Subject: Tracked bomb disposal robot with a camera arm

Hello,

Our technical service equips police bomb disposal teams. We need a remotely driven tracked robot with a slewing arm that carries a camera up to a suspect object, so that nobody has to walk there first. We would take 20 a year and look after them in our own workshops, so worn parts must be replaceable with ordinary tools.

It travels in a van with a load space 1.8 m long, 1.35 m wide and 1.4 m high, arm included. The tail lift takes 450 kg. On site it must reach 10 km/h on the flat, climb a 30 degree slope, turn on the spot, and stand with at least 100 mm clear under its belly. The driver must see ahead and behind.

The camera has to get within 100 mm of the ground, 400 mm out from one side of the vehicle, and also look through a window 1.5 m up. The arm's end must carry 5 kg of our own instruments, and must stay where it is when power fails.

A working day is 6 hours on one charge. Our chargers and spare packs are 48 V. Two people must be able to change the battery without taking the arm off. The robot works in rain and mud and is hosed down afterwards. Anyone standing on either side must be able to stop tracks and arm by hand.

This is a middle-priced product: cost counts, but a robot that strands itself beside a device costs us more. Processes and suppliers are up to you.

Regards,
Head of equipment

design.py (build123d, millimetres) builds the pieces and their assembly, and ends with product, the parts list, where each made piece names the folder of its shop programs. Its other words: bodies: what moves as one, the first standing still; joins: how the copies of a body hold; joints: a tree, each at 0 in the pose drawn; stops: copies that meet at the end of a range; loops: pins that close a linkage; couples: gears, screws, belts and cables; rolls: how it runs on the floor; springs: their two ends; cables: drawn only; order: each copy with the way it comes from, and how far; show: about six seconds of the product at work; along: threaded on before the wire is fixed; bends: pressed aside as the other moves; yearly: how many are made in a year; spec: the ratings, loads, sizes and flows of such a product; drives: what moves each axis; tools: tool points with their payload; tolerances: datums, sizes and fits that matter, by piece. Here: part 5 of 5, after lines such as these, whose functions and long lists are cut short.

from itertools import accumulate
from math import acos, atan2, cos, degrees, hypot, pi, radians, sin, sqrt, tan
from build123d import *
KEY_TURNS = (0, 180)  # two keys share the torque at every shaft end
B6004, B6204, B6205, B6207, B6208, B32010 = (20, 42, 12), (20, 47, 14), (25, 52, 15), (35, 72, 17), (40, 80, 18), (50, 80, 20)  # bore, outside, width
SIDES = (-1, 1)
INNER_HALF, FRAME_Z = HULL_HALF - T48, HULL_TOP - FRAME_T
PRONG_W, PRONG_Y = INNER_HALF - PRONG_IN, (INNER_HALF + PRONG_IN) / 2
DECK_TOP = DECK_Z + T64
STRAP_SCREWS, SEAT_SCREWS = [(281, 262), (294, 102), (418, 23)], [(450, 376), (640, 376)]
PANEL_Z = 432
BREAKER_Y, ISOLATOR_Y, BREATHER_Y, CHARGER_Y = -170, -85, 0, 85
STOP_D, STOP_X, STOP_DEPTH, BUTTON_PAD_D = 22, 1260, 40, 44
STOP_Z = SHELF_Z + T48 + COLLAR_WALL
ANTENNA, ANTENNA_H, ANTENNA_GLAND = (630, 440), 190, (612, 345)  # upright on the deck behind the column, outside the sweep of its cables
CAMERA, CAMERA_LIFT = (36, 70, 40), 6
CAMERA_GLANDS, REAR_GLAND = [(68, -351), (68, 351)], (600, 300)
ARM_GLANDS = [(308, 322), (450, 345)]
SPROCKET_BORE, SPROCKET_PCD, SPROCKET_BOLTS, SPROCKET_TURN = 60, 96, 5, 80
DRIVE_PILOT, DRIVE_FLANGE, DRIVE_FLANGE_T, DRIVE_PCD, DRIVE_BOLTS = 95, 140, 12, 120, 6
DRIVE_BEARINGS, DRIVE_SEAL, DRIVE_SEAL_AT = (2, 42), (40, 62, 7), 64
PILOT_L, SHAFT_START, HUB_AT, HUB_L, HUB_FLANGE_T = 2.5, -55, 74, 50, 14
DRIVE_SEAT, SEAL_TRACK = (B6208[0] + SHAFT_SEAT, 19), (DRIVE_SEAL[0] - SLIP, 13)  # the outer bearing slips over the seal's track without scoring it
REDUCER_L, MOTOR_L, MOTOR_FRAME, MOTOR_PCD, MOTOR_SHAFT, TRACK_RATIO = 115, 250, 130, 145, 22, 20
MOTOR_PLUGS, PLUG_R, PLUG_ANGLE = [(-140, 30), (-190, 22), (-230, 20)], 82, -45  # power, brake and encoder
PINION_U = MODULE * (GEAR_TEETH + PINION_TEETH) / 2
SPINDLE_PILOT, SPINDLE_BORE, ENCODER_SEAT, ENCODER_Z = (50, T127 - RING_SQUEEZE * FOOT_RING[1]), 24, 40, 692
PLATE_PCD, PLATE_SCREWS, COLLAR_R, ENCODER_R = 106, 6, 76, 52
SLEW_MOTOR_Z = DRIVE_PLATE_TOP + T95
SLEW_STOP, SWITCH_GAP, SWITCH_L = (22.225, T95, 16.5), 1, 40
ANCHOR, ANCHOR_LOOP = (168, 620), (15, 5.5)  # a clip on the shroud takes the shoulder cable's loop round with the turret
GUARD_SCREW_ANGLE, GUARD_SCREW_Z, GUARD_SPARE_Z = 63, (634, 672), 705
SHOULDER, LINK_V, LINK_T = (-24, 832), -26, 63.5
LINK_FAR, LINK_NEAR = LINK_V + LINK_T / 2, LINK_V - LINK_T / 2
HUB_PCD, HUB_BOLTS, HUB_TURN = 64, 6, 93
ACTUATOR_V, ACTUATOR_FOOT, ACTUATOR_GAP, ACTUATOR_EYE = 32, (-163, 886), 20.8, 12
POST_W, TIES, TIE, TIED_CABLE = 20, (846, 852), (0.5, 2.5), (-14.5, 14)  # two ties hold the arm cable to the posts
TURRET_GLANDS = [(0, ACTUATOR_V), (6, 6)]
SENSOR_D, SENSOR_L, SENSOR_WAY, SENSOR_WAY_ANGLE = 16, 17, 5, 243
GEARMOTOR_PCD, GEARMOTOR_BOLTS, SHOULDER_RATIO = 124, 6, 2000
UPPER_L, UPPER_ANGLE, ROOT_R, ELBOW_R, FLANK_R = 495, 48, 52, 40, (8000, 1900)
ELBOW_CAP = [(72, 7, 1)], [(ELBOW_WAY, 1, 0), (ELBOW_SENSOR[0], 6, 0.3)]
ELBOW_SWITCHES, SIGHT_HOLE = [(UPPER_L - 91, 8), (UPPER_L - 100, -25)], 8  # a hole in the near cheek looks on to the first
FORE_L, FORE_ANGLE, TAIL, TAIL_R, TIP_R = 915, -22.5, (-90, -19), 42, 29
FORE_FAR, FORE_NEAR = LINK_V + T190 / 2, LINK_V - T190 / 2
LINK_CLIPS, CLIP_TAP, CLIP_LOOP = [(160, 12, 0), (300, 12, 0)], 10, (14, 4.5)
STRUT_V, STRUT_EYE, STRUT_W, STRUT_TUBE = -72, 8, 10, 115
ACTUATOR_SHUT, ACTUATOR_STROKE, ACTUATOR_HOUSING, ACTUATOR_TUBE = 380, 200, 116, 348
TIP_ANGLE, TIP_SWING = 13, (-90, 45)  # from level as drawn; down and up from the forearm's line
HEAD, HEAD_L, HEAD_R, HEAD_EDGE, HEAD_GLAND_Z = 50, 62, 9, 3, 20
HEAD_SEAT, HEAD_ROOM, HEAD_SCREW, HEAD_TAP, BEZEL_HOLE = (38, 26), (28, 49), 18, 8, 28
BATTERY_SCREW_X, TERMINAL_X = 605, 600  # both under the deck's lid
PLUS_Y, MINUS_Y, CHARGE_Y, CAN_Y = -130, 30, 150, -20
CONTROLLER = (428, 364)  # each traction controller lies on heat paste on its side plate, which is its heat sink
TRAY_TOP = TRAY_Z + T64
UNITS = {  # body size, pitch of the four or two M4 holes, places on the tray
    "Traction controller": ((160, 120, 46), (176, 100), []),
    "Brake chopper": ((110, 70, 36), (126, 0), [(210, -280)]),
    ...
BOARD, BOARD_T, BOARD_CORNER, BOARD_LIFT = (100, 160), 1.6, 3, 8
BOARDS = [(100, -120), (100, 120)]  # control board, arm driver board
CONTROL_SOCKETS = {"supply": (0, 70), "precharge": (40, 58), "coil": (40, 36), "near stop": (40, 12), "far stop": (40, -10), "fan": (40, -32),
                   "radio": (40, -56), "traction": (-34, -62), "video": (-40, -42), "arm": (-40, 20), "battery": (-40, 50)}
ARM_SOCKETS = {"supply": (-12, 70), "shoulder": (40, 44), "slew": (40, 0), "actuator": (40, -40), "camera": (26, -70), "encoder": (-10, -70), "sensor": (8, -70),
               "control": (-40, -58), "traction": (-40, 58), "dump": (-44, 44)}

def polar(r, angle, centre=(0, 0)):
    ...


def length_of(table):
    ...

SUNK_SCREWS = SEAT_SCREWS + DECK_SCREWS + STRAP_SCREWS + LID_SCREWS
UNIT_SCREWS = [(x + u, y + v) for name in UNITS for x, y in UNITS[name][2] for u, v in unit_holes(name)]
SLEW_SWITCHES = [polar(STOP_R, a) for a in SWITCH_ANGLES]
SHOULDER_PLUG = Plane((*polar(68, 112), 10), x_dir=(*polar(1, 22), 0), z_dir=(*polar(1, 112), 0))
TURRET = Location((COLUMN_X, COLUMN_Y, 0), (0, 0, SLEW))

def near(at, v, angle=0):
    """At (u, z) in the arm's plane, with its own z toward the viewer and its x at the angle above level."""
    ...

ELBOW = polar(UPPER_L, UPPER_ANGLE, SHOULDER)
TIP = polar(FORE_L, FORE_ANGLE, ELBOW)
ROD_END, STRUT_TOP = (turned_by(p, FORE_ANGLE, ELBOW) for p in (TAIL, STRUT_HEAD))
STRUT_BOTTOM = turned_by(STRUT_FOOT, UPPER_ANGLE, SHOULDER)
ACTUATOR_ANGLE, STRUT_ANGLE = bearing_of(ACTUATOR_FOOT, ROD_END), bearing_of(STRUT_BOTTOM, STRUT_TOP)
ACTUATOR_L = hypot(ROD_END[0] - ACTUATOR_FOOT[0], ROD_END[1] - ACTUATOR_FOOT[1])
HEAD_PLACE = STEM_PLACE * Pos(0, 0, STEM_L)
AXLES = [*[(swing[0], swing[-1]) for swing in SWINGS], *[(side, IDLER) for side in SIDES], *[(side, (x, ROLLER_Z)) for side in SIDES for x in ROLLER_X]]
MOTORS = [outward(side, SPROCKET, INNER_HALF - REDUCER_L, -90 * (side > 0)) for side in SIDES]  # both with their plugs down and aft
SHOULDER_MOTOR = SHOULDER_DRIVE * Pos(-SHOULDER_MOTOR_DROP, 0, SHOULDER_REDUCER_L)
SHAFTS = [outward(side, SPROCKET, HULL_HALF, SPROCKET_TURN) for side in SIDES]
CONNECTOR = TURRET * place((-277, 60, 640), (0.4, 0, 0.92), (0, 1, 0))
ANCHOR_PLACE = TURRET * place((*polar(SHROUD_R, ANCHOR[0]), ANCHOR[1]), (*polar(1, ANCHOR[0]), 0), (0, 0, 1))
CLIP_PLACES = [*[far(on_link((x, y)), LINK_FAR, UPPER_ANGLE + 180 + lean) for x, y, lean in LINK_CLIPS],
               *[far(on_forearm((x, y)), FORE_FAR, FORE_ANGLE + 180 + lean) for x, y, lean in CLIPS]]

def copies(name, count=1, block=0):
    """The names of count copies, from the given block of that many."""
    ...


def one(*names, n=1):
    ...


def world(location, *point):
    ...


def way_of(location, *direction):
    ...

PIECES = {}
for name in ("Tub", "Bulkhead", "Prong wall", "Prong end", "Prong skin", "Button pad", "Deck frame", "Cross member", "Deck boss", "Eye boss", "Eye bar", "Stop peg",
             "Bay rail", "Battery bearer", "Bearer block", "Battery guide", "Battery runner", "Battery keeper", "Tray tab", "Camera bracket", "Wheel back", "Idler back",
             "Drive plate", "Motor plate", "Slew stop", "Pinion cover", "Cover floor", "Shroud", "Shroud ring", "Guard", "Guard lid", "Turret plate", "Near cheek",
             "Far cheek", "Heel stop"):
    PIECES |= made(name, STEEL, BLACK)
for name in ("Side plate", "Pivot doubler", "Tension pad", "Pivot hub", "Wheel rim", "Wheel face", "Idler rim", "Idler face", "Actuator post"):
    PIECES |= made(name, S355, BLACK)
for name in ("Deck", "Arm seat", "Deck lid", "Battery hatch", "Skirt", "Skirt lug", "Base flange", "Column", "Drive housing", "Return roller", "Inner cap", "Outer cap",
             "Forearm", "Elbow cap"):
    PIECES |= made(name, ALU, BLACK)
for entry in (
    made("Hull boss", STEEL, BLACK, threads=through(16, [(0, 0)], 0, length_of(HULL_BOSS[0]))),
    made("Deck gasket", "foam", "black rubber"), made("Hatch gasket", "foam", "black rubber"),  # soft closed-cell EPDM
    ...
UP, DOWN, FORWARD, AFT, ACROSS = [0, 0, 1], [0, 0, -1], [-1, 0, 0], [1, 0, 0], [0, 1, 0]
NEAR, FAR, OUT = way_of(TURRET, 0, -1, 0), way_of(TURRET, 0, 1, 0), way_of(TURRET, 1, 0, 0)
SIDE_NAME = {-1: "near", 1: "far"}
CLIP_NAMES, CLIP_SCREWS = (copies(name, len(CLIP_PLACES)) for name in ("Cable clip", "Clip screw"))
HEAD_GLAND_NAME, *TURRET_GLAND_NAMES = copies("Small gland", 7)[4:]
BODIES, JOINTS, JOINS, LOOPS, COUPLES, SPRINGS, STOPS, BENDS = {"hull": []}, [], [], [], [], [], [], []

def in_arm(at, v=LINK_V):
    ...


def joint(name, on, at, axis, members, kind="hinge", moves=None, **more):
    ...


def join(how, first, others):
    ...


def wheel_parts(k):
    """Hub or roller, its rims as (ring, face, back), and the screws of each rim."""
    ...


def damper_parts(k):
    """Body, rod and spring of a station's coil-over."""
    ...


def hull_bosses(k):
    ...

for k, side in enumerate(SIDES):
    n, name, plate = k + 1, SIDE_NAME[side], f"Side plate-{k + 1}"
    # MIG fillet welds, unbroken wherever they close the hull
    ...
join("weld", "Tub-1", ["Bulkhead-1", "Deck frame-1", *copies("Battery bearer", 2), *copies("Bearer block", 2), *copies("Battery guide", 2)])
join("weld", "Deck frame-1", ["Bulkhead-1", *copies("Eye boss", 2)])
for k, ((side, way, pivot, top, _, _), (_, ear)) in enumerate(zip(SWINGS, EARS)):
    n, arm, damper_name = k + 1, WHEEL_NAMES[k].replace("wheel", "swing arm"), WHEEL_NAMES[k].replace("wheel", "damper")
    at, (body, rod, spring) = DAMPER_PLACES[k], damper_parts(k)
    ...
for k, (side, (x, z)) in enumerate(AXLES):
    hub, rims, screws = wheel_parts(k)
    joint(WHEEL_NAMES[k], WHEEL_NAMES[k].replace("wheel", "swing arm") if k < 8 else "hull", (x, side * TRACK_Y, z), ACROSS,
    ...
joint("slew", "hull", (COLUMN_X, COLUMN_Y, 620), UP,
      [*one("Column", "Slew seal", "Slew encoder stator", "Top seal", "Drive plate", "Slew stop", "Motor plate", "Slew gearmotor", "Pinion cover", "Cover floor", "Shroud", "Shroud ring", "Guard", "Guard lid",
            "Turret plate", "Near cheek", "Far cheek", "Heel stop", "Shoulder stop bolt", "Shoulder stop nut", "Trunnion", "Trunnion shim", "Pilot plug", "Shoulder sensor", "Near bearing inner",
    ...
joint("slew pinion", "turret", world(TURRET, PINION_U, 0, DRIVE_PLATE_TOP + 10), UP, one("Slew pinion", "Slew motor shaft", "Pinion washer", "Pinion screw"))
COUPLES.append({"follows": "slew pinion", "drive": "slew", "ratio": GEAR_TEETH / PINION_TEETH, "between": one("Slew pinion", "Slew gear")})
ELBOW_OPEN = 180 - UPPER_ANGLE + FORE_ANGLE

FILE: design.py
# The actuator stands on the turret, so its stroke ties the elbow to the shoulder: the whole opening of 40 to 135 degrees is there with the
# shoulder 60 to 88 degrees above level, 115 to 135 at level, and 40 to 77 at 120. The controller moves both to keep within it, and the
# lens reaches the floor up to 1250 from the column. At an opening of 115 the actuator is shut with the shoulder at 94, and the elbow
# folds as the shoulder rises further. Each range is listed as if it stood alone
joint("shoulder", "turret", in_arm(SHOULDER), NEAR,
      [*one("Upper link", "Shoulder hub", "Shoulder shaft", "Sensor magnet", "Near bearing outer", "Far bearing inner", "Shoulder output", "Elbow bearing outer", "Fork bearing outer",
            "Elbow cap", "Elbow sensor", "Lower stud", "Strut washer", "Strut nut"), *copies("Elbow cap screw", 3), *copies("Elbow switch", 2), *copies("Switch nut", 2, 1),
       *CLIP_NAMES[:2], *CLIP_SCREWS[:2], *copies("Key", 4, 2), *copies("Link hub screw", HUB_BOLTS)],
      moves="upper link", range=[-UPPER_ANGLE, 120 - UPPER_ANGLE], after={"elbow": 115 - ELBOW_OPEN})
joint("shoulder rotor", "turret", world(SHOULDER_MOTOR, 0, 0, 10), NEAR, one("Shoulder rotor", "Shoulder input"))
COUPLES.append({"follows": "shoulder rotor", "drive": "shoulder", "ratio": SHOULDER_RATIO, "between": one("Shoulder input", "Shoulder output"), "unit": True})
# A switch at each end cuts both motors that would drive the elbow further, and a stop lies 3 degrees past it.
joint("elbow", "upper link", in_arm(ELBOW), NEAR,
      [*one("Forearm", "Elbow collar", "Elbow pin", "Elbow bearing inner", "Fork bearing inner", "Elbow washer", "Elbow screw", "Fold stop", "Fold stop screw", "Tail pin",
            "Tail washer", "Tail screw", "Rod washer", "Rod nut", "Strut bracket", "Upper stud", "Tip stop screw"), *copies("Friction washer", 2),
       *one("Sensor magnet", "Strut washer", "Strut nut", n=2), *copies("Strut bracket screw", 3), *CLIP_NAMES[2:], *CLIP_SCREWS[2:]],
      moves="forearm", range=[40 - ELBOW_OPEN, 135 - ELBOW_OPEN], after={"shoulder": 70 - UPPER_ANGLE})
joint("actuator", "turret", in_arm(ACTUATOR_FOOT, ACTUATOR_V), NEAR, one("Actuator housing", "Actuator tube"))
joint("actuator rod", "actuator", in_arm(polar(ACTUATOR_TUBE - 20, ACTUATOR_ANGLE, ACTUATOR_FOOT), ACTUATOR_V), way_of(near(ROD_END, 0, ACTUATOR_ANGLE), 1, 0, 0),
      ["Actuator rod-1"], "slide", range=[round(ACTUATOR_SHUT + stroke - ACTUATOR_L) for stroke in (0, ACTUATOR_STROKE)])
joint("gas spring", "forearm", in_arm(STRUT_TOP, STRUT_V), NEAR, ["Gas spring cylinder-1"])
joint("gas spring rod", "gas spring", in_arm(polar(-100, STRUT_ANGLE, STRUT_TOP), STRUT_V), way_of(near(STRUT_TOP, 0, STRUT_ANGLE), -1, 0, 0), ["Gas spring rod-1"],
      "slide", range=[-58, 12])
LOOPS += [{"between": ["actuator rod", "forearm"], "at": in_arm(ROD_END, ACTUATOR_V), "axis": NEAR},
          {"between": ["gas spring rod", "upper link"], "at": in_arm(STRUT_BOTTOM, STRUT_V), "axis": NEAR}]
TIP_RANGE = [end - TIP_ANGLE + FORE_ANGLE for end in TIP_SWING]
joint("tip", "forearm", in_arm(TIP), NEAR,
      [*one("Tip block", "Tip bolt", "Tip washer", "Disc spring", "Tip nut", "Head stem", "Head housing", "Head camera", "Head seal", "Head bezel"), HEAD_GLAND_NAME,
       *copies("Bezel screw", 4), *copies("Stem screw", 2), "Instrument plate-1", *copies("Instrument screw", 4)],
      moves="head", range=TIP_RANGE, holds_by=["Friction washer-2", "Tip block-1"])
STOPS += [{"joint": "tip", "at": end, "between": ["Tip block-1", "Tip stop screw-1"]} for end in TIP_RANGE]
join("weld", "Drive plate-1", one("Shroud", "Pinion cover", "Slew stop"))
join("weld", "Shroud-1", [*one("Shroud ring", "Pinion cover", "Cover floor", "Anchor nut"), *copies("Guard nut", 4)])
join("weld", "Pinion cover-1", ["Cover floor-1"])
join("weld", "Guard-1", ["Guard lid-1"])
join("weld", "Turret plate-1", [*one("Near cheek", "Far cheek", "Heel stop"), *copies("Actuator post", 2)])
join("tie", "Actuator post-2", copies("Cable tie", 2))
join("press", "Column-1", ["Slew seal-1", *copies("Slew bearing cup", 2), *copies("Turret dowel", 2)])
join("press", "Drive plate-1", copies("Motor plate dowel", 2))
join("press", "Forearm-1", one("Tail pin", "Elbow collar"))
# Retaining compound, which lets go when warmed.
join("glue", "Pilot plug-1", one("Trunnion", "Near cheek"))
join("glue", "Slew spindle-1", ["Slew encoder rotor-1"])
join("glue", "Trunnion-1", ["Shoulder sensor-1"])
join("glue", "Shoulder shaft-1", ["Sensor magnet-1"])
join("glue", "Elbow pin-1", ["Sensor magnet-2"])
join("glue", "Elbow cap-1", ["Elbow sensor-1"])


# ================================================================ order of assembly
def put(names, way=None, travel=40, **more):
    return {"put": [names] if isinstance(names, str) else names, **({"from": list(way), "travel": travel} if way else {}), **more}


def group(name, *steps):
    return {"group": name, "steps": list(steps)}


def bearing(name, n=1):
    return one(f"{name} inner", f"{name} outer", n=n)


def hull_steps():
    yield put("Tub-1")
    for k, side in enumerate(SIDES):
        out, inn, (pivots, outer) = (0, side, 0), (0, -side, 0), hull_bosses(k)
        yield group(f"side {k + 1}", put(f"Side plate-{k + 1}"), put(pivots + copies("Tray tab", 2, k), inn), put(copies("Pivot doubler", 4, k), inn),
                    put(outer + copies("Stop peg", 4, k) + [f"Tension pad-{k + 1}"], out))
        yield put(f"@side {k + 1}", out, 120)
    for name in ("Battery bearer", "Bearer block", "Battery guide", "Battery keeper"):
        yield put(copies(name, 2), UP, 360)
    yield put("Bulkhead-1", UP, 360)
    for k, side in enumerate(SIDES):
        yield group(f"prong top {k + 1}", put(f"Prong skin-{k + 1}"), put(f"Eye bar-{k + 1}", DOWN), put(f"Button pad-{k + 1}", UP))
        yield put(f"@prong top {k + 1}", UP, 360)
        yield put(f"Prong wall-{k + 1}", (0, -side, 0))
        yield put(f"Prong end-{k + 1}", (0, -side, 0))
        yield put(one("Bay rail", "Battery runner", n=k + 1), (0, -side, 0))
        yield group(f"member {k + 1}", put(f"Cross member-{k + 1}"), put(copies("Deck boss", 2, k), UP, 60))
        yield put(f"@member {k + 1}", UP, 60)
    yield group("frame", put("Deck frame-1"), put(copies("Eye boss", 2), DOWN))
    yield put("@frame", UP)

def drive_steps(k, side):
    n, out, inn = k + 1, (0, side, 0), (0, -side, 0)
    yield group(f"gearmotor {n}", put(one("Reducer case", "Reducer output", "Reducer input", n=n)), put(one("Motor stator", "Motor rotor", n=n), inn, 60),
                put(copies("Motor screw", 4, k), inn, MOTOR_L + 20))
    yield put(f"@gearmotor {n}", path=[[0, -side * 32, 0], [52, 0, 0], [0, 0, 300]])
    yield put(copies("Gearmotor screw", 2, k), out)
    yield group(f"shaft {n}", put(f"Drive shaft-{n}"), put(bearing("Drive bearing", 2 * n - 1), inn, 90), put(f"Drive spacer-{n}", out, 110),
                put(bearing("Drive bearing", 2 * n), out, 90), put(f"Drive housing-{n}", out, 140), put(f"Drive shim-{n}", inn, 70), put(f"Drive seal-{n}", out, 70),
                *[put(copies("Key", 2, 2 * k + j), way_of(SHAFTS[k], *polar(1, turn), 0), 15) for j, turn in enumerate(KEY_TURNS)])
    yield put(f"@shaft {n}", out, 80)
    yield put(copies("Housing screw", DRIVE_BOLTS, k), out)


def running_gear_steps(k, side):
    n, out, inn = k + 1, (0, side, 0), (0, -side, 0)
    arms, wheels = range(4 * k, 4 * k + 4), [j for j, (s, _) in enumerate(AXLES) if s == side]
    yield put(copies("Pivot pin", 4, k) + copies("Damper pin", 4, k + 2) + copies("Bump stop", 4, k) + copies("Skirt standoff", 2, k), out)
    for j in arms:
        yield group(f"arm {j + 1}", put(f"Swing arm-{j + 1}"), put(f"Pivot hub-{j + 1}", out), put(f"Bush-{2 * j + 1}", inn), put(f"Bush-{2 * j + 2}", out),
                    put(f"Grease nipple-{j + 1}", DOWN, 15), put(one("Damper pin", "Wheel axle", n=j + 1), out), put([f"Stub nut-{j + 1}", f"Stub nut-{j + 9}"], inn))
        yield put(f"@arm {j + 1}", out, 90)
        yield put(damper_parts(j), out, 60)
    for pivot, damper in (("Pivot washer", "Damper washer"), ("Pivot nut", "Damper nut")):
        yield put(copies(pivot, 4, k) + copies(damper, 4, k) + copies(damper, 4, k + 2), out)
    for names in (f"Sprocket hub-{n}", f"Sprocket-{n}", copies("Sprocket washer", SPROCKET_BOLTS, k), copies("Sprocket bolt", SPROCKET_BOLTS, k), f"End washer-{n}", f"End screw-{n}"):
        yield put(names, out, 60)
    yield group(f"tensioner {n}", put(f"Tension plate-{n}"), put(f"Wheel axle-{8 + n}", out))
    yield put(f"@tensioner {n}", out)
    yield put(copies("Clamp washer", 2, k) + [f"Draw pin-{n}"], inn)
    yield put(copies("Clamp bolt", 2, k), inn)
    yield put(f"Draw screw-{n}", AFT, 60)
    yield put(copies("Wheel axle", 2, 5 + k), out)
    yield put([f"Inner cap-{j + 1}" for j in wheels], out, 170)
    for j in wheels:
        hub, rims, screws = wheel_parts(j)
        mounted = [step for (ring, face, back), three, way in zip(rims, screws, (inn, out))
                   for step in (group(ring.lower(), put(ring), put(face, way), put(back, [-w for w in way])), put(f"@{ring.lower()}", way), put(three, way))]
        yield group(f"wheel {j + 1}", put(hub), *mounted,
                    put(bearing("Wheel bearing", 2 * j + 1), inn, 30), put(f"Bearing spacer-{j + 1}", out, 120), put(bearing("Wheel bearing", 2 * j + 2), out, 30))
        yield put(f"@wheel {j + 1}", out, 170)
    for name in ("Outer cap", "Wheel nut"):
        yield put([f"{name}-{j + 1}" for j in wheels], out)
    yield put(f"Track-{n}", in_place="wound")  # endless: slipped on from the side with the idler run right forward, then drawn taut
    yield put(one("Tension yoke", "Skirt spacer", n=n), out)
    yield group(f"skirt {n}", put(f"Skirt-{n}"), put(f"Skirt lug-{n}", inn), put(f"Jack screw-{n}", FORWARD))
    for names in (f"@skirt {n}", copies("Skirt washer", 4, k), copies("Short skirt screw", 2, k) + copies("Long skirt screw", 2, k)):
        yield put(names, out)


def electrics_steps():
    for k, side in enumerate(SIDES):
        yield put(f"Traction controller-{k + 1}", path=[[0, -side * 230, 0], [0, 0, -90], [1100, 0, 0]])  # through the battery's hatch
        yield put(copies("Controller screw", 4, k), path=[[0, -side * 100, 0], [-100, 0, 0], [0, 0, 300]])
    yield put(copies("Rubber mount", 4), UP)
    units = [name for unit in UNITS for name in copies(unit, len(UNITS[unit][2]))]
    yield group("tray", put("Electronics tray-1"), put(units + copies("Board post", 8), UP), put(copies("Unit screw", len(UNIT_SCREWS)), UP),
                put(one("Control board", "Arm driver board"), UP), put(copies("Board screw", 8), UP))
    yield put("@tray", UP, 100)  # for service it tilts out from under the seam strap
    yield put(copies("Tray screw", 4), UP)
    for names in (one("Breaker", "Isolator", "Breather", "Charging socket"), copies("Panel screw", 4)):
        yield put(names, AFT, 50)
    for name in ("Button collar", "Stop button"):
        yield put(copies(name, 2), UP, 80)
    for names in ("Seam strap-1", "Deck gasket-1", copies("Front spacer", 5) + copies("Deck spacer", len(SUNK_SCREWS)), "Arm seat-1",
                  copies("Deck screw", len(SEAT_SCREWS)) + copies("Large gland", 2) + copies("Small gland", 2, 1) + ["Antenna-1"], copies("Panel screw", 2, 2)):
        yield put(names, UP)


def closing_steps():
    """With the arm in place: deck, battery and lids come off again in the reverse order."""
    cameras = [group(f"camera {k + 1}", put(f"Camera bracket-{k + 1}"), put(f"Deck camera-{k + 1}", DOWN), put(copies("Camera screw", 2, k), UP)) for k in range(3)]
    # Both driving cameras are fitted and their glands tightened on the bench; their leads are plugged in with the deck 300 short of its place.
    yield group("deck", put("Deck-1"), put(copies("Small gland", 2), DOWN), cameras[0], put("@camera 1", UP), cameras[1], put("@camera 2", UP), put(copies("Bracket screw", 4), UP))
    yield put("@deck", path=[[0, 0, 23], [0, -1100, 0]])
    yield put(copies("Runner screw", 2), UP)
    yield put(copies("Runner nut", 2), DOWN)
    yield put("Battery-1", path=[[438, 0, 0], [0, 0, 360]])
    for names in (copies("Battery screw", 2) + one("Main fuse", "Charging fuse"), copies("Terminal screw", 2)):
        yield put(names, UP, 380)
    for names in ("Hatch gasket-1", copies("Hatch spacer", 8), "Battery hatch-1"):
        yield put(names, path=[[33, 0, 0], [0, 0, 43], [700, 0, 0]])
    yield put(copies("Hatch screw", 8), AFT, 20)
    yield put(["Deck lid-1", *copies("Front washer", 5)], UP)
    yield put(copies("Front bolt", 5) + copies("Deck screw", len(SUNK_SCREWS))[len(SEAT_SCREWS):] + copies("Lifting eye", 4), UP)
    yield put(copies("Front nut", 5), DOWN)
    yield cameras[2]
    yield put("@camera 3", UP)
    yield put(copies("Bracket screw", 2, 2), UP)


def arm_steps():
    for names, travel in (("Base flange-1", 40), (copies("Flange bolt", 4) + ["Foot seal-1"], 40), ("Slew spindle-1", 40), ("Slew gear-1", 210),
                          (copies("Gear screw", 6) + ["Slew stop screw-1"], 50)):
        yield put(names, UP, travel)
    shroud = group("shroud", put("Drive plate-1"), put("Shroud-1", DOWN, 180), put("Pinion cover-1", OUT, 80), put("Shroud ring-1", UP, 60), put(one("Slew stop", "Cover floor"), DOWN),
                   *[put(copies("Guard nut", 2, k), way_of(TURRET, *polar(-1, side * GUARD_SCREW_ANGLE), 0), 15) for k, side in enumerate(SIDES)],
                   put("Anchor nut-1", way_of(ANCHOR_PLACE, 0, 0, -1), 15), put(copies("Limit switch", 2) + copies("Motor plate dowel", 2), UP), put(copies("Switch nut", 2), UP))
    yield group("column", put("Column-1"), put(one("Slew bearing cup", "Slew bearing cone"), DOWN), put("Slew seal-1", DOWN), put("Slew bearing cup-2", UP, 70), shroud,
                put("@shroud", DOWN, 170), put(copies("Drive plate screw", PLATE_SCREWS), DOWN))
    yield put("@column", UP, 220)
    yield group("slew drive", put(one("Slew gearmotor", "Slew motor shaft")),
                *[put(names, DOWN, 55) for names in ("Motor plate-1", copies("Slew motor screw", 4), "Slew pinion-1", "Pinion washer-1", "Pinion screw-1")])
    yield put("@slew drive", path=[[0, 0, 55], [160 * w for w in OUT]])
    for name in ("Motor plate washer", "Motor plate screw"):
        yield put(copies(name, 2), UP, 200)
    for names in ("Slew bearing cone-2", "Spindle nut-1", one("Slew encoder stator", "Slew encoder rotor"), copies("Encoder screw", 2), copies("Turret dowel", 2) + ["Top seal-1"]):
        yield put(names, UP, 70)
    yield group("turret", put("Turret plate-1"), *[put(name, UP) for name in (*copies("Actuator post", 2), "Far cheek-1", "Near cheek-1", "Heel stop-1")])
    yield put("@turret", UP)
    yield put(copies("Turret screw", 6) + TURRET_GLAND_NAMES, UP)
    yield group("stop bolt", put("Shoulder stop bolt-1"), put("Shoulder stop nut-1", DOWN, 20))
    yield put("@stop bolt", UP)
    yield group("guard", put("Guard-1"), put("Guard lid-1", UP))
    yield put("@guard", OUT, 150)
    for k, side in enumerate(SIDES):
        yield put(copies("Guard screw", 2, k), way_of(TURRET, *polar(1, side * GUARD_SCREW_ANGLE), 0), 20)
    yield group("link", put("Upper link-1"), put("Shoulder hub-1", FAR, 60), put(copies("Link hub screw", HUB_BOLTS), FAR), put(bearing("Near bearing"), NEAR),
                put("Trunnion shim-1", NEAR), put("Trunnion-1", NEAR), put("Shoulder sensor-1", NEAR), put("Lower stud-1", NEAR), put(CLIP_NAMES[:2], FAR), put(CLIP_SCREWS[:2], FAR))
    yield put("@link", UP, 130)
    yield put(copies("Hub bolt", HUB_BOLTS) + ["Pilot plug-1"], NEAR)
    along = way_of(near(SHOULDER, 0, UPPER_ANGLE), 1, 0, 0)
    yield group("shoulder shaft", put("Shoulder shaft-1"), put(bearing("Far bearing"), FAR, 80), put(copies("Key", 2, 4), along, 15),
                put(copies("Key", 2, 5), [-w for w in along], 15), put("Sensor magnet-1", NEAR, 10))
    yield put("@shoulder shaft", FAR, 130)
    for names in (one("Shoulder reducer", "Shoulder output", "Shoulder input"), copies("Reducer screw", GEARMOTOR_BOLTS), one("Shoulder motor", "Shoulder rotor"), copies("Tie bolt", 2)):
        yield put(names, FAR, 140)
    yield put(bearing("Fork bearing"), FAR, 70)
    yield group("forearm", put("Forearm-1"), put(["Tail pin-1", "Fold stop-1", *CLIP_NAMES[2:]], FAR), put(["Fold stop screw-1", *CLIP_SCREWS[2:]], FAR),
                put(one("Elbow collar", "Tail washer", "Strut bracket"), NEAR), put(["Tail screw-1", "Upper stud-1", *copies("Strut bracket screw", 3)], NEAR))
    yield put("@forearm", along, 130)
    yield group("elbow pin", put("Elbow pin-1"), put([*bearing("Elbow bearing"), "Sensor magnet-2"], FAR, 25))
    yield group("elbow cap", put("Elbow cap-1"), put("Elbow sensor-1", FAR, 10))
    for names, way in (("@elbow pin", FAR), ("Elbow washer-1", NEAR), ("Elbow screw-1", NEAR), ("@elbow cap", FAR),
                       (copies("Elbow cap screw", 3) + copies("Elbow switch", 2), FAR), (copies("Switch nut", 2, 1), FAR)):
        yield put(names, way, 70)
    yield put(one("Actuator housing", "Actuator tube", "Actuator rod"), FAR, 160, turn={"at": in_arm(ROD_END), "axis": FAR, "angle": 12})
    yield put("Actuator pin-1", NEAR, 70)
    yield put(one("Actuator washer", "Rod washer"), FAR, 30)
    yield put(one("Actuator nut", "Rod nut"), FAR, 30)
    yield put(one("Gas spring cylinder", "Gas spring rod"), NEAR)
    yield put(copies("Strut washer", 2), NEAR)
    yield put(copies("Strut nut", 2) + ["Friction washer-1"], NEAR)
    ahead = way_of(HEAD_PLACE, 0, 0, 1)
    yield group("head", put("Tip block-1"), *[put(names, ahead) for names in (*one("Head stem", "Head housing", "Head camera", "Head seal", "Head bezel"), copies("Bezel screw", 4))],
                *[put(names, way_of(HEAD_PLACE, -1, 0, 0), 30) for names in (copies("Stem screw", 2), "Instrument plate-1", copies("Instrument screw", 4))], put(HEAD_GLAND_NAME, way_of(HEAD_PLACE, 1, 0, 0), 20))
    for names, way in (("Friction washer-2", FAR), ("@head", ahead), (one("Tip bolt", "Tip stop screw"), NEAR), ("Tip washer-1", FAR), ("Disc spring-1", FAR), ("Tip nut-1", FAR)):
        yield put(names, way, 70)
    for name in one("Anchor clip", "Anchor screw"):
        yield put(name, way_of(ANCHOR_PLACE, 0, 0, 1), 20)
    yield put("Inline connector-1", way_of(TURRET, -1, 0, 0))
    yield put(copies("Cable tie", 2), in_place="tied")


ORDER = [*hull_steps(), *[step for k, s in enumerate(SIDES) for step in drive_steps(k, s)],
         *[step for k, s in enumerate(SIDES) for step in running_gear_steps(k, s)], *electrics_steps(), *arm_steps(), *closing_steps()]


# ================================================================ cables
# Rails
#   48 V, 170 A and 275 A peak: battery > 300 A fuse on its terminal > isolator > contactor > fuse block, in 70 mm2
#   48 V traction: a 100 A fuse and 25 mm2 to each controller; the brake chopper takes what the motors feed back when the contactor is open
#   24 V, 40 A: 30 A fuse > arm converter > arm driver board, 33 A with every arm motor at its peak; dead, like the tracks, when the contactor drops
#     What the arm's motors feed back, 12 J from the shoulder's rotor, goes from J11 into the dump resistor, which is on from 26.7 V down to 25.9
#   12 V, 3.4 A of the converter's 10: isolator > 5 A breaker > logic converter > 7.5 A blade fuse on the control board, and from there in branches:
#     radio, video encoder, fan, each stop channel and each of the four cameras on a resetting fuse of its own, a camera with 1.5 ohm besides
#   charging, 30 A: socket's plus > 40 A fuse on the battery's charging terminal, and the battery's minus post > socket's minus, both in 10 mm2
# Drivers and inputs
#   track motors, 75 A and 125 A peak: each its controller, three 16 mm2 phases, a brake pair and an encoder cable
#   shoulder motor, 11 A and 20 A peak, and its brake: bridge and brake output on arm driver board J3, shoulder cable
#   slew motor, 6 A, its brake and both limit switches: arm driver board J4, slew cable through the hollow spindle
#   actuator, 6 A, elbow sensor and both elbow switches: arm driver board J5, arm cable with the inline connector
#   cameras: a pair each from control board J9 to its plug on the video encoder; the head's goes on by arm driver board J8, the arm cable and the head cable
#   slew encoder and shoulder sensor: arm driver board J6 and J7, through the hollow spindle; fan: control board J11
#   precharge: 5 A breaker > 47 ohm > control board J5 > 30 A fuse > the contactor's output
#   stop buttons: control board J3 and J10, two channels through both. The first feeds the contactor's coil on J4, whose mirror contact is read back.
#     The second runs in the CAN cables to both controllers' safe torque off and to the arm's bridges, and closes all four brakes
#   battery, both controllers and both boards share one CAN bus; it ends at the two controllers, and their 120 ohm terminators are switched on
def lead(body, place, *points):
    """Points of a free-hanging cable, (x, y, z, direction), in the given place."""
    return [[body, world(place, *p[:3]), way_of(place, *Vector(p[3]).normalized())] for p in points]


def laid(d, *corners, body="hull", place=Location()):
    """Points of a cable laid in straight runs, with bends of a little over three diameters at the corners."""
    corners = [Vector(c) for c in corners]
    ways = [(b - a).normalized() for a, b in zip(corners, corners[1:])]
    points = [(*corners[0], ways[0])]
    for at, before, after in zip(corners[1:], ways, ways[1:]):
        back = 3.2 * d * tan(radians(before.get_angle(after)) / 2)
        points += [(*(at - before * back), before), (*(at + after * back), after)]
    return lead(body, place, *points, (*corners[-1], ways[-1]))


def cable(d, finish, *stretches):
    return {"d": d, "finish": f"{finish} rubber", "through": sum(stretches, [])}


def wire(d, finish, *corners):
    return cable(d, finish, laid(d, *corners))


def socket(board, name, z):
    """From a board's socket straight up to the height z."""
    x, y = (CONTROL_SOCKETS, ARM_SOCKETS)[board][name]
    return [(BOARDS[board][0] + x, BOARDS[board][1] + y, height) for height in (TRAY_TOP + BOARD_LIFT + BOARD_T, z)]


def up_spindle(u, v, z):
    """From the height z in the hull up into the spindle's bore."""
    return [world(TURRET, u, v, height) for height in (z, 490)]


def controller_stud(side, k):
    """The tip of a traction controller's stud, from the top: plus, minus and three phases."""
    return Vector(CONTROLLER[0] - 66, side * (INNER_HALF - 54), CONTROLLER[1] + 22 * (2 - k))


def to_controller(side, k):
    return controller_stud(side, k) - Vector(0, side * 36, 0), controller_stud(side, k)


def motor_cables(k, side):
    """Three phases, brake and encoder, from the controller to the motor's plugs."""
    plugs = [Vector(world(MOTORS[k], *polar(PLUG_R, PLUG_ANGLE), z)) for z, _ in MOTOR_PLUGS]
    out = Vector(way_of(MOTORS[k], *polar(1, PLUG_ANGLE), 0))
    for phase in range(3):
        y, start, end = side * (256 + 22 * phase), controller_stud(side, 2 + phase), plugs[0] + Vector(0, side * 8 * (phase - 1), 0)
        turn = end + out * (46 - 9 * phase)
        yield wire(7, "orange", start, (start.X, y, start.Z), (288, y, turn.Z), (turn.X, side * 210, turn.Z), turn, end)
    for n, end in enumerate(plugs[1:]):
        z, turn = 335 - 16 * n, end + out * (58 + 8 * n)
        yield wire(5, "black", (348, side * 360, z), (300, side * 360, z), (268, side * (224 + 14 * n), turn.Z), (turn.X, side * 196, turn.Z), turn, end)


def to_stop_button(side):
    return [(x, side * PRONG_Y, z) for x, z in ((630, 390), (STOP_X, 330), (STOP_X, STOP_Z - STOP_DEPTH))]


def through_clip(body, place):
    return lead(body, place, *[(x, *CLIP_LOOP, (-1, 0, 0)) for x in (7, -7)])


def in_plane(body, frame, *points):
    """Points (along, across, v, direction in the same axes) on the upper link or the forearm."""
    return lead(body, frame, *[(x, y, -v, (d[0], d[1], -d[2])) for x, y, v, d in points])


def shoulder_loop(k):
    """From the actuator's nose down behind the upper link and up again; the head cable is the first of four that hang side by side."""
    v = 12 + 4.5 * k
    return (in_plane("actuator", ACTUATOR_FRAME, (110 - 6 * k, -21, ACTUATOR_V, (1, -1, 0)))
            + in_plane("upper link", LINK_FRAME, (46, 2, v + 12, (-0.3, -1, -0.1)), (62, -24, v + 7, (1, 0, -0.1)), (81, 0, v + 3, (0.25, 1, -0.1))))


LINK_FRAME, FORE_FRAME, ACTUATOR_FRAME = near(SHOULDER, 0, UPPER_ANGLE), near(ELBOW, 0, FORE_ANGLE), near(ACTUATOR_FOOT, 0, ACTUATOR_ANGLE)
CONTROL, ARM = 0, 1
GLAND_TOP, SWITCH_BACK = DECK_TOP + 26, FORE_FAR + SWITCH_GAP + SWITCH_L
TIED = ACTUATOR_FOOT[0] + TIED_CABLE[0], ACTUATOR_V + TIED_CABLE[1]
SENSOR_LEAD = [*[(u, v, z) for r, v in ((0, -64.7), (80, -64.7), (80, 14)) for u, z in [polar(r, SENSOR_WAY_ANGLE, SHOULDER)]], *[(*TURRET_GLANDS[0], z) for z in (776, 714.5)]]
CABLES = [
    # 48 V
    wire(12, "red", (594, -160, 381), (505, -160, 381), (505, -93, 420), (619, -93, 420)),
    wire(12, "red", (619, -77, 420), (545, -77, 420), (420, -134, 420), (310, -134, 420), (270, -134, 457), (192, -134, 457), (192, -93, 457)),
    wire(12, "red", (225, -88, 457), (252, -88, 457), (284, -82, 424)),
    wire(12, "black", (600, MINUS_Y, 356), (600, MINUS_Y, 398), (440, MINUS_Y, 398), (360, 26, 414), (289, 26, 414)),
    wire(9, "red", (289, -106, 421), (318, -106, 421), (346, -140, 404), *to_controller(-1, 0)),
    wire(9, "red", (289, -34, 421), (318, -34, 421), (344, 0, 400), *to_controller(1, 0)),
    *[wire(9, "black", (289, y, 414), (384, y, 386), (384, side * 250, 386), *to_controller(side, 1)) for side, y in zip(SIDES, (46, 86))],
    *[wire(5, colour, (265, y, 412), (325, y, 412), controller_stud(-1, k) + Vector(-5, -4, 0)) for k, (colour, y) in enumerate((("red", -300), ("black", -280)))],
    wire(5, "red", (279, -58, 420), (256, -58, 420), (256, 0, 432), (256, 170, 420), (256, 205, 420)),
    wire(5, "black", (279, 66, 413), (264, 66, 413), (270, 170, 413), (270, 205, 413)),
    wire(4, "red", (619, -85, 446), (590, -85, 446), (590, BREAKER_Y, 435), (625, BREAKER_Y, 435)),
    wire(3, "red", (625, BREAKER_Y, 429), (560, BREAKER_Y, 412), (330, -150, 408), (322, -4, 404), (240, -4, 404), (240, -30, 404), (220, -30, 404)),
    wire(3, "red", (216, -22, 404), (216, 64, 408)),
    wire(3, "black", (279, 46, 412), (256, 46, 412), (250, 80, 408), (234, 80, 408)),
    wire(8, "red", (629, CHARGER_Y + 6, PANEL_Z), (560, CHARGER_Y + 6, PANEL_Z), (560, CHARGE_Y - 30, 381), (594, CHARGE_Y - 30, 381)),
    wire(8, "black", (629, CHARGER_Y - 6, PANEL_Z), (TERMINAL_X, CHARGER_Y - 6, PANEL_Z), (TERMINAL_X, CHARGER_Y - 6, 351), (TERMINAL_X, MINUS_Y + 11, 351)),
    # control board: precharge, coil, supply, stop buttons, fan, CAN and radio
    wire(3, "red", *socket(CONTROL, "precharge", 436), (164, -30, 436), (164, -30, 404), (180, -30, 404)),
    wire(3, "red", *[(x, y - 4, z) for x, y, z in socket(CONTROL, "precharge", 444)], (200, -50, 446), (250, -50, 424), (279, -55, 421)),
    wire(4, "black", *socket(CONTROL, "coil", 440), (164, -100, 440), (164, -100, 412), (180, -100, 412)),
    wire(5, "black", *socket(CONTROL, "supply", 436), (150, -34, 436), (206, 80, 436), (206, 80, 416)),
    wire(5, "black", *socket(CONTROL, "near stop", 436), (160, -220, 436), (300, -225, 416), (560, -290, 400), *to_stop_button(-1)),
    wire(5, "black", *socket(CONTROL, "far stop", 450), (160, -60, 450), (165, 140, 440), (300, 180, 416), (560, 260, 380), *to_stop_button(1)),
    wire(3, "black", *socket(CONTROL, "fan", 466), (110, 160, 466), (110, 200, 440), (110, 215, 440)),
    wire(4, "violet", *socket(CONTROL, "battery", 440), (60, -10, 440), (240, -10, 430), (310, -4, 414), (600, CAN_Y, 408), (600, CAN_Y, 356)),
    wire(4, "violet", *socket(CONTROL, "traction", 434), (70, -330, 434), (305, -330, 416), (322, -360, 405), (348, -360, 405)),
    wire(4, "violet", *socket(CONTROL, "arm", 448), *socket(ARM, "control", 448)[::-1]),
    wire(4, "violet", *socket(ARM, "traction", 434), (66, 291, 434), (296, 291, 420), (322, 360, 405), (348, 360, 405)),
    wire(4, "black", *socket(CONTROL, "radio", 438), (167, -150, 438), (167, -150, 408), (182, -150, 408)),
    wire(6, "black", *socket(CONTROL, "video", 456), (46, -100, 456), (46, 260, 456), (110, 310, 446), (110, 310, 418)),
    wire(4, "black", *socket(ARM, "camera", 444), (134, 310, 444), (134, 310, 418)),
    wire(4, "blue", (152, 310, 418), (152, 310, 468), (152, -100, 468), (220, -170, 464), (220, -170, 418)),
    cable(5, "black", lead("hull", Location(), (ANTENNA[0], ANTENNA[1] - 14, DECK_TOP + 11, (0, -1, 0)), (620, 378, 522, (-0.2, -1, 0.5))),
          laid(5, (*ANTENNA_GLAND, GLAND_TOP), (*ANTENNA_GLAND, 410), (545, 240, 408), (545, -185, 408), (278, -185, 408))),
    wire(8, "black", *socket(ARM, "supply", 464), (200, 245, 464), (200, 245, 434)),
    wire(5, "black", *socket(ARM, "dump", 444), (74, 240, 444), (74, 240, 410)),
    *[c for k, side in enumerate(SIDES) for c in motor_cables(k, side)],
    # deck cameras; each driving camera's lead hangs in front of the tray with 300 of slack
    *[wire(4, "black", (x, y, DECK_TOP + CAMERA_LIFT), (x, y, 442), (slack[0][0], y, 442), *slack, (92, *slack[-1][1:]))
      for (x, y), slack in zip(CAMERA_GLANDS, ([(20, -300, 335), (20, 326, 335), (20, 326, 410)], [(30, 170, 400), (30, 170, 370), (30, 312, 370), (30, 312, 410)]))],
    cable(6, "black", lead("hull", Location(), (622, 35, 496, (0, 1, 0)), (620, 140, 492, (0, 1, 0.15)), (604, 262, 534, (-0.1, 1, 0.2))),
          laid(6, (*REAR_GLAND, GLAND_TOP), (*REAR_GLAND, 419), (310, 304, 419), (220, 315, 408), (168, 315, 408))),
    # shoulder cable: 650 hang free from the gland to the clip on the shroud, and the longest wrap, at the slew's clockwise end, takes 560
    cable(8, "black", laid(8, *socket(ARM, "shoulder", 459), (256, 232, 459), (308, 262, 436), (*ARM_GLANDS[0], 428), (*ARM_GLANDS[0], GLAND_TOP)),
          lead("hull", Location(), (350, 346, 550, (1, 0.7, 0.25)), (480, 444, 556, (1, 0.45, 0))),
          lead("turret", TURRET, (-84, 294, 560, (0.75, -0.66, 0)), (-76, 205, 564, (-0.35, -1, 0)), (-102, 84, 558, (-0.1, -1, 0))),
          lead("turret", ANCHOR_PLACE, *[(x, *ANCHOR_LOOP, (1, 0, 0)) for x in (-7, 7)]),
          lead("turret", TURRET, (-98, 96, 680, (0.2, 1, 0.3)), (-87, 164, 760, (0, 0.1, 1)), (-87, 166, 832, (0, 0, 1)), (-24, 168, 893, (1, 0, 0)), (42, 178, 836, (0.2, 0.25, -1))),
          lead("turret", SHOULDER_MOTOR * SHOULDER_PLUG.location, (11, 0, 0, (-1, 0, 0)))),
    # slew cable: up the hollow spindle and down inside the guard; the limit switches' leads join it at the motor's plug
    cable(6, "black", laid(6, *socket(ARM, "slew", 446), (285, 118, 440), (310, 124, 416), *up_spindle(*TURRET_GLANDS[1], 416)),
          laid(6, (*TURRET_GLANDS[1], 690), (*TURRET_GLANDS[1], 781.5), (40, 25, 781.5), (40, 25, 742.5), (92, 24, 742.5), (PINION_U, 66, 742.5),
               (PINION_U, 66, SLEW_MOTOR_Z + 28), (PINION_U, 46, SLEW_MOTOR_Z + 28), body="turret", place=TURRET)),
    *[cable(3, "black", laid(3, (u, v, 571), (u, v, z), (-52, 56, z), (0, 78, z), (PINION_U - 30, 60, z), (PINION_U - 4, 44, 593.5), body="turret", place=TURRET))
      for (u, v), z in zip(SLEW_SWITCHES, (586, 592))],
    # arm cable
    cable(9, "black", laid(9, *socket(ARM, "actuator", 456), (160, 118, 462), (290, 122, 452), (312, 122, 410), (400, 200, 410), (450, 280, 440), (*ARM_GLANDS[1], 440),
                           (*ARM_GLANDS[1], GLAND_TOP)),
          lead("hull", Location(), (485, 352, 542, (1, 0.2, 0)), (540, 392, 515, (0.2, 1, -0.6)), (500, 428, 492, (-1, -0.1, -0.1)), (415, 372, 494, (-1, -0.5, 0.05))),
          lead("turret", TURRET, (-201, 60, 497, (-1, -0.35, -0.1)), (-281, 56, 508, (-1, 0.1, 0.6)), (-311, 60, 561, (0, 0, 1))),
          lead("turret", CONNECTOR, (0, 0, -2, (0, 0, 1)), (0, 0, 56, (0, 0, 1))),
          lead("turret", TURRET, *[(*TIED, z, (0, 0, 1)) for z in (TIES[0] - 6, TIES[1] + 3)], (-184, 72, 900, (0.1, 0.7, 1)), (-152, 92, 936, (1, 0, 0.4))),
          in_plane("actuator", ACTUATOR_FRAME, (62, 12, 54, (0.3, 0, -1)))),
    # head cable; it is spliced to the arm cable's spare cores at the actuator, where both are drawn to end
    # Its loop at the shoulder is 260 long to the first clip, of which the level arm takes 185
    cable(5, "black", shoulder_loop(0), in_plane("upper link", LINK_FRAME, (114, 27, 11, (1, 0.05, 0))),
          *[through_clip("upper link", at) for at in CLIP_PLACES[:2]], in_plane("upper link", LINK_FRAME, (440, 26, 13, (1, 0, 0.1))),
          in_plane("forearm", FORE_FRAME, (10, 30, 17, (1, 0.3, 0)), (62, 18, 8, (1, -0.3, -0.5))),
          *[through_clip("forearm", at) for at in CLIP_PLACES[2:4]], in_plane("forearm", FORE_FRAME, (250, 44, FORE_FAR + 4.5, (1, 0, 0))),
          *[through_clip("forearm", at) for at in CLIP_PLACES[4:]],
          in_plane("forearm", FORE_FRAME, (772, 14, 0, (1, -0.2, 0)), (798, 8, LINK_V, (0.3, 0, -1)), (822, 26, -48, (1, 1, 0))),
          lead("head", TURRET, (1236, -34, 958, (1, 0.1, 0.1))),
          lead("head", HEAD_PLACE, *[(HEAD / 2 + x, 0, HEAD_GLAND_Z, (-1, 0, 0)) for x in (23, -8)]), lead("head", HEAD_PLACE, (1, 0, HEAD_L - HEAD_SEAT[1], (0, 0, 1)))),
    # elbow sensor and switches; their leads are taped along the head cable to the actuator, and go on in the arm cable
    *[cable(3, "black", shoulder_loop(k), in_plane("upper link", LINK_FRAME, *[(x, 32 - 3 * k, 17, (1, 0, 0)) for x in (124 + 6 * k, 280)],
                                                    *way, (*at, v + 1, (0, 0, -1)), (*at, v, (0, 0, -1))))
      for k, at, v, way in ((1, (UPPER_L, 0), LINK_FAR + length_of(ELBOW_CAP[0]), [(400, 29, 19, (1, -0.1, 0)), (UPPER_L - 11, 2, 24, (1, -0.2, 0))]),
                            (2, ELBOW_SWITCHES[0], SWITCH_BACK, [(340, 26, 20, (1, -0.1, 0.2)), (392, 12, 36, (1, -0.3, 0))]),
                            (3, ELBOW_SWITCHES[1], SWITCH_BACK, [(332, -16, 17, (0.6, -1, 0)), (384, -52, 17, (1, -0.1, 0)), (416, -36, 24, (0, 1, 0.6)), (406, -26, 36, (-1, 0.2, 0))]))],
    # shoulder sensor and slew encoder, down the hollow spindle
    *[cable(3, "black", laid(3, *start, (-2, v, 714.5), (-2, v, 690), body="turret", place=TURRET),
            laid(3, *up_spindle(-2, v, 420)[::-1], (312, 104 + v, 420), (290, 104 + v, 432), (150, 56 - v, 446), *socket(ARM, name, 448 - v)[::-1]))
      for name, v, start in (("encoder", -4, [(0, -36, ENCODER_Z + 14), (0, -31, 715)]), ("sensor", 4, SENSOR_LEAD))],
]

product = {
    "name": "Tracked bomb disposal robot",
    "yearly": 20,
    "pieces": PIECES,
    "bodies": BODIES,
    "joins": JOINS,
    "joints": JOINTS,
    "stops": STOPS,
    "loops": LOOPS,
    "couples": COUPLES,
    "springs": SPRINGS,
    "bends": BENDS,
    "rolls": {"along": AFT, "wheels": [[f"{SIDE_NAME[s]} sprocket", f"Sprocket-{k + 1}"] for k, s in enumerate(SIDES)]},
    "drives": [
        # 175 N m pull 1270 N a track: a turn on the spot takes 120, and a slope of 35 degrees 170
        *[{"joint": f"{SIDE_NAME[s]} sprocket", "by": one("Motor stator", "Motor rotor", n=k + 1), "rated": 175, "peak": 300, "speed": 1440, "brake": True} for k, s in enumerate(SIDES)],
        {"joint": "slew", "by": one("Slew gearmotor", "Slew motor shaft"), "rated": 140, "peak": 220, "speed": 15, "brake": True},
        {"joint": "shoulder", "by": one("Shoulder motor", "Shoulder rotor"), "rated": 350, "peak": 500, "speed": 9, "brake": True},
        # 3 kN on the lever of 72 as drawn, which runs from 30 to 92; a self-locking screw holds it, not a brake
        # The shoulder's current is limited by the two measured angles, so that it never loads the actuator with more than that.
        {"joint": "elbow", "by": one("Actuator tube", "Actuator rod"), "with": "shoulder", "rated": 215, "peak": 250, "speed": 8, "brake": True},
    ],
    "tools": [{"on": "Head housing-1", "at": world(HEAD_PLACE, 0, 0, HEAD_L), "payload_kg": 5}],
    # js6 about the size as drawn is k6 on the bearings' bore.
    "tolerances": {"Drive shaft": {"features": [{"at": [DRIVE_SEAT[0] / 2, 0, z + B6208[2] / 2 - SHAFT_START], "size": "js6"} for z in DRIVE_BEARINGS]}},
    "cables": CABLES,
    "order": ORDER,
    "show": [
        {"move": {"roll": -400}, "seconds": 1.3},
        {"move": {"slew": -130, "shoulder": 10}, "seconds": 1.4},
        {"move": {"shoulder": -22, "elbow": -8, "tip": -40}, "seconds": 1.3},
        {"move": {"shoulder": 22, "elbow": -25, "tip": 0}, "seconds": 1.2},
        {"move": {"slew": 50}, "seconds": 1.4},
    ],
    "spec": {"grams": 350000, "size": [None, None, 1260], "volts": 48, "run_hours": 6},
}
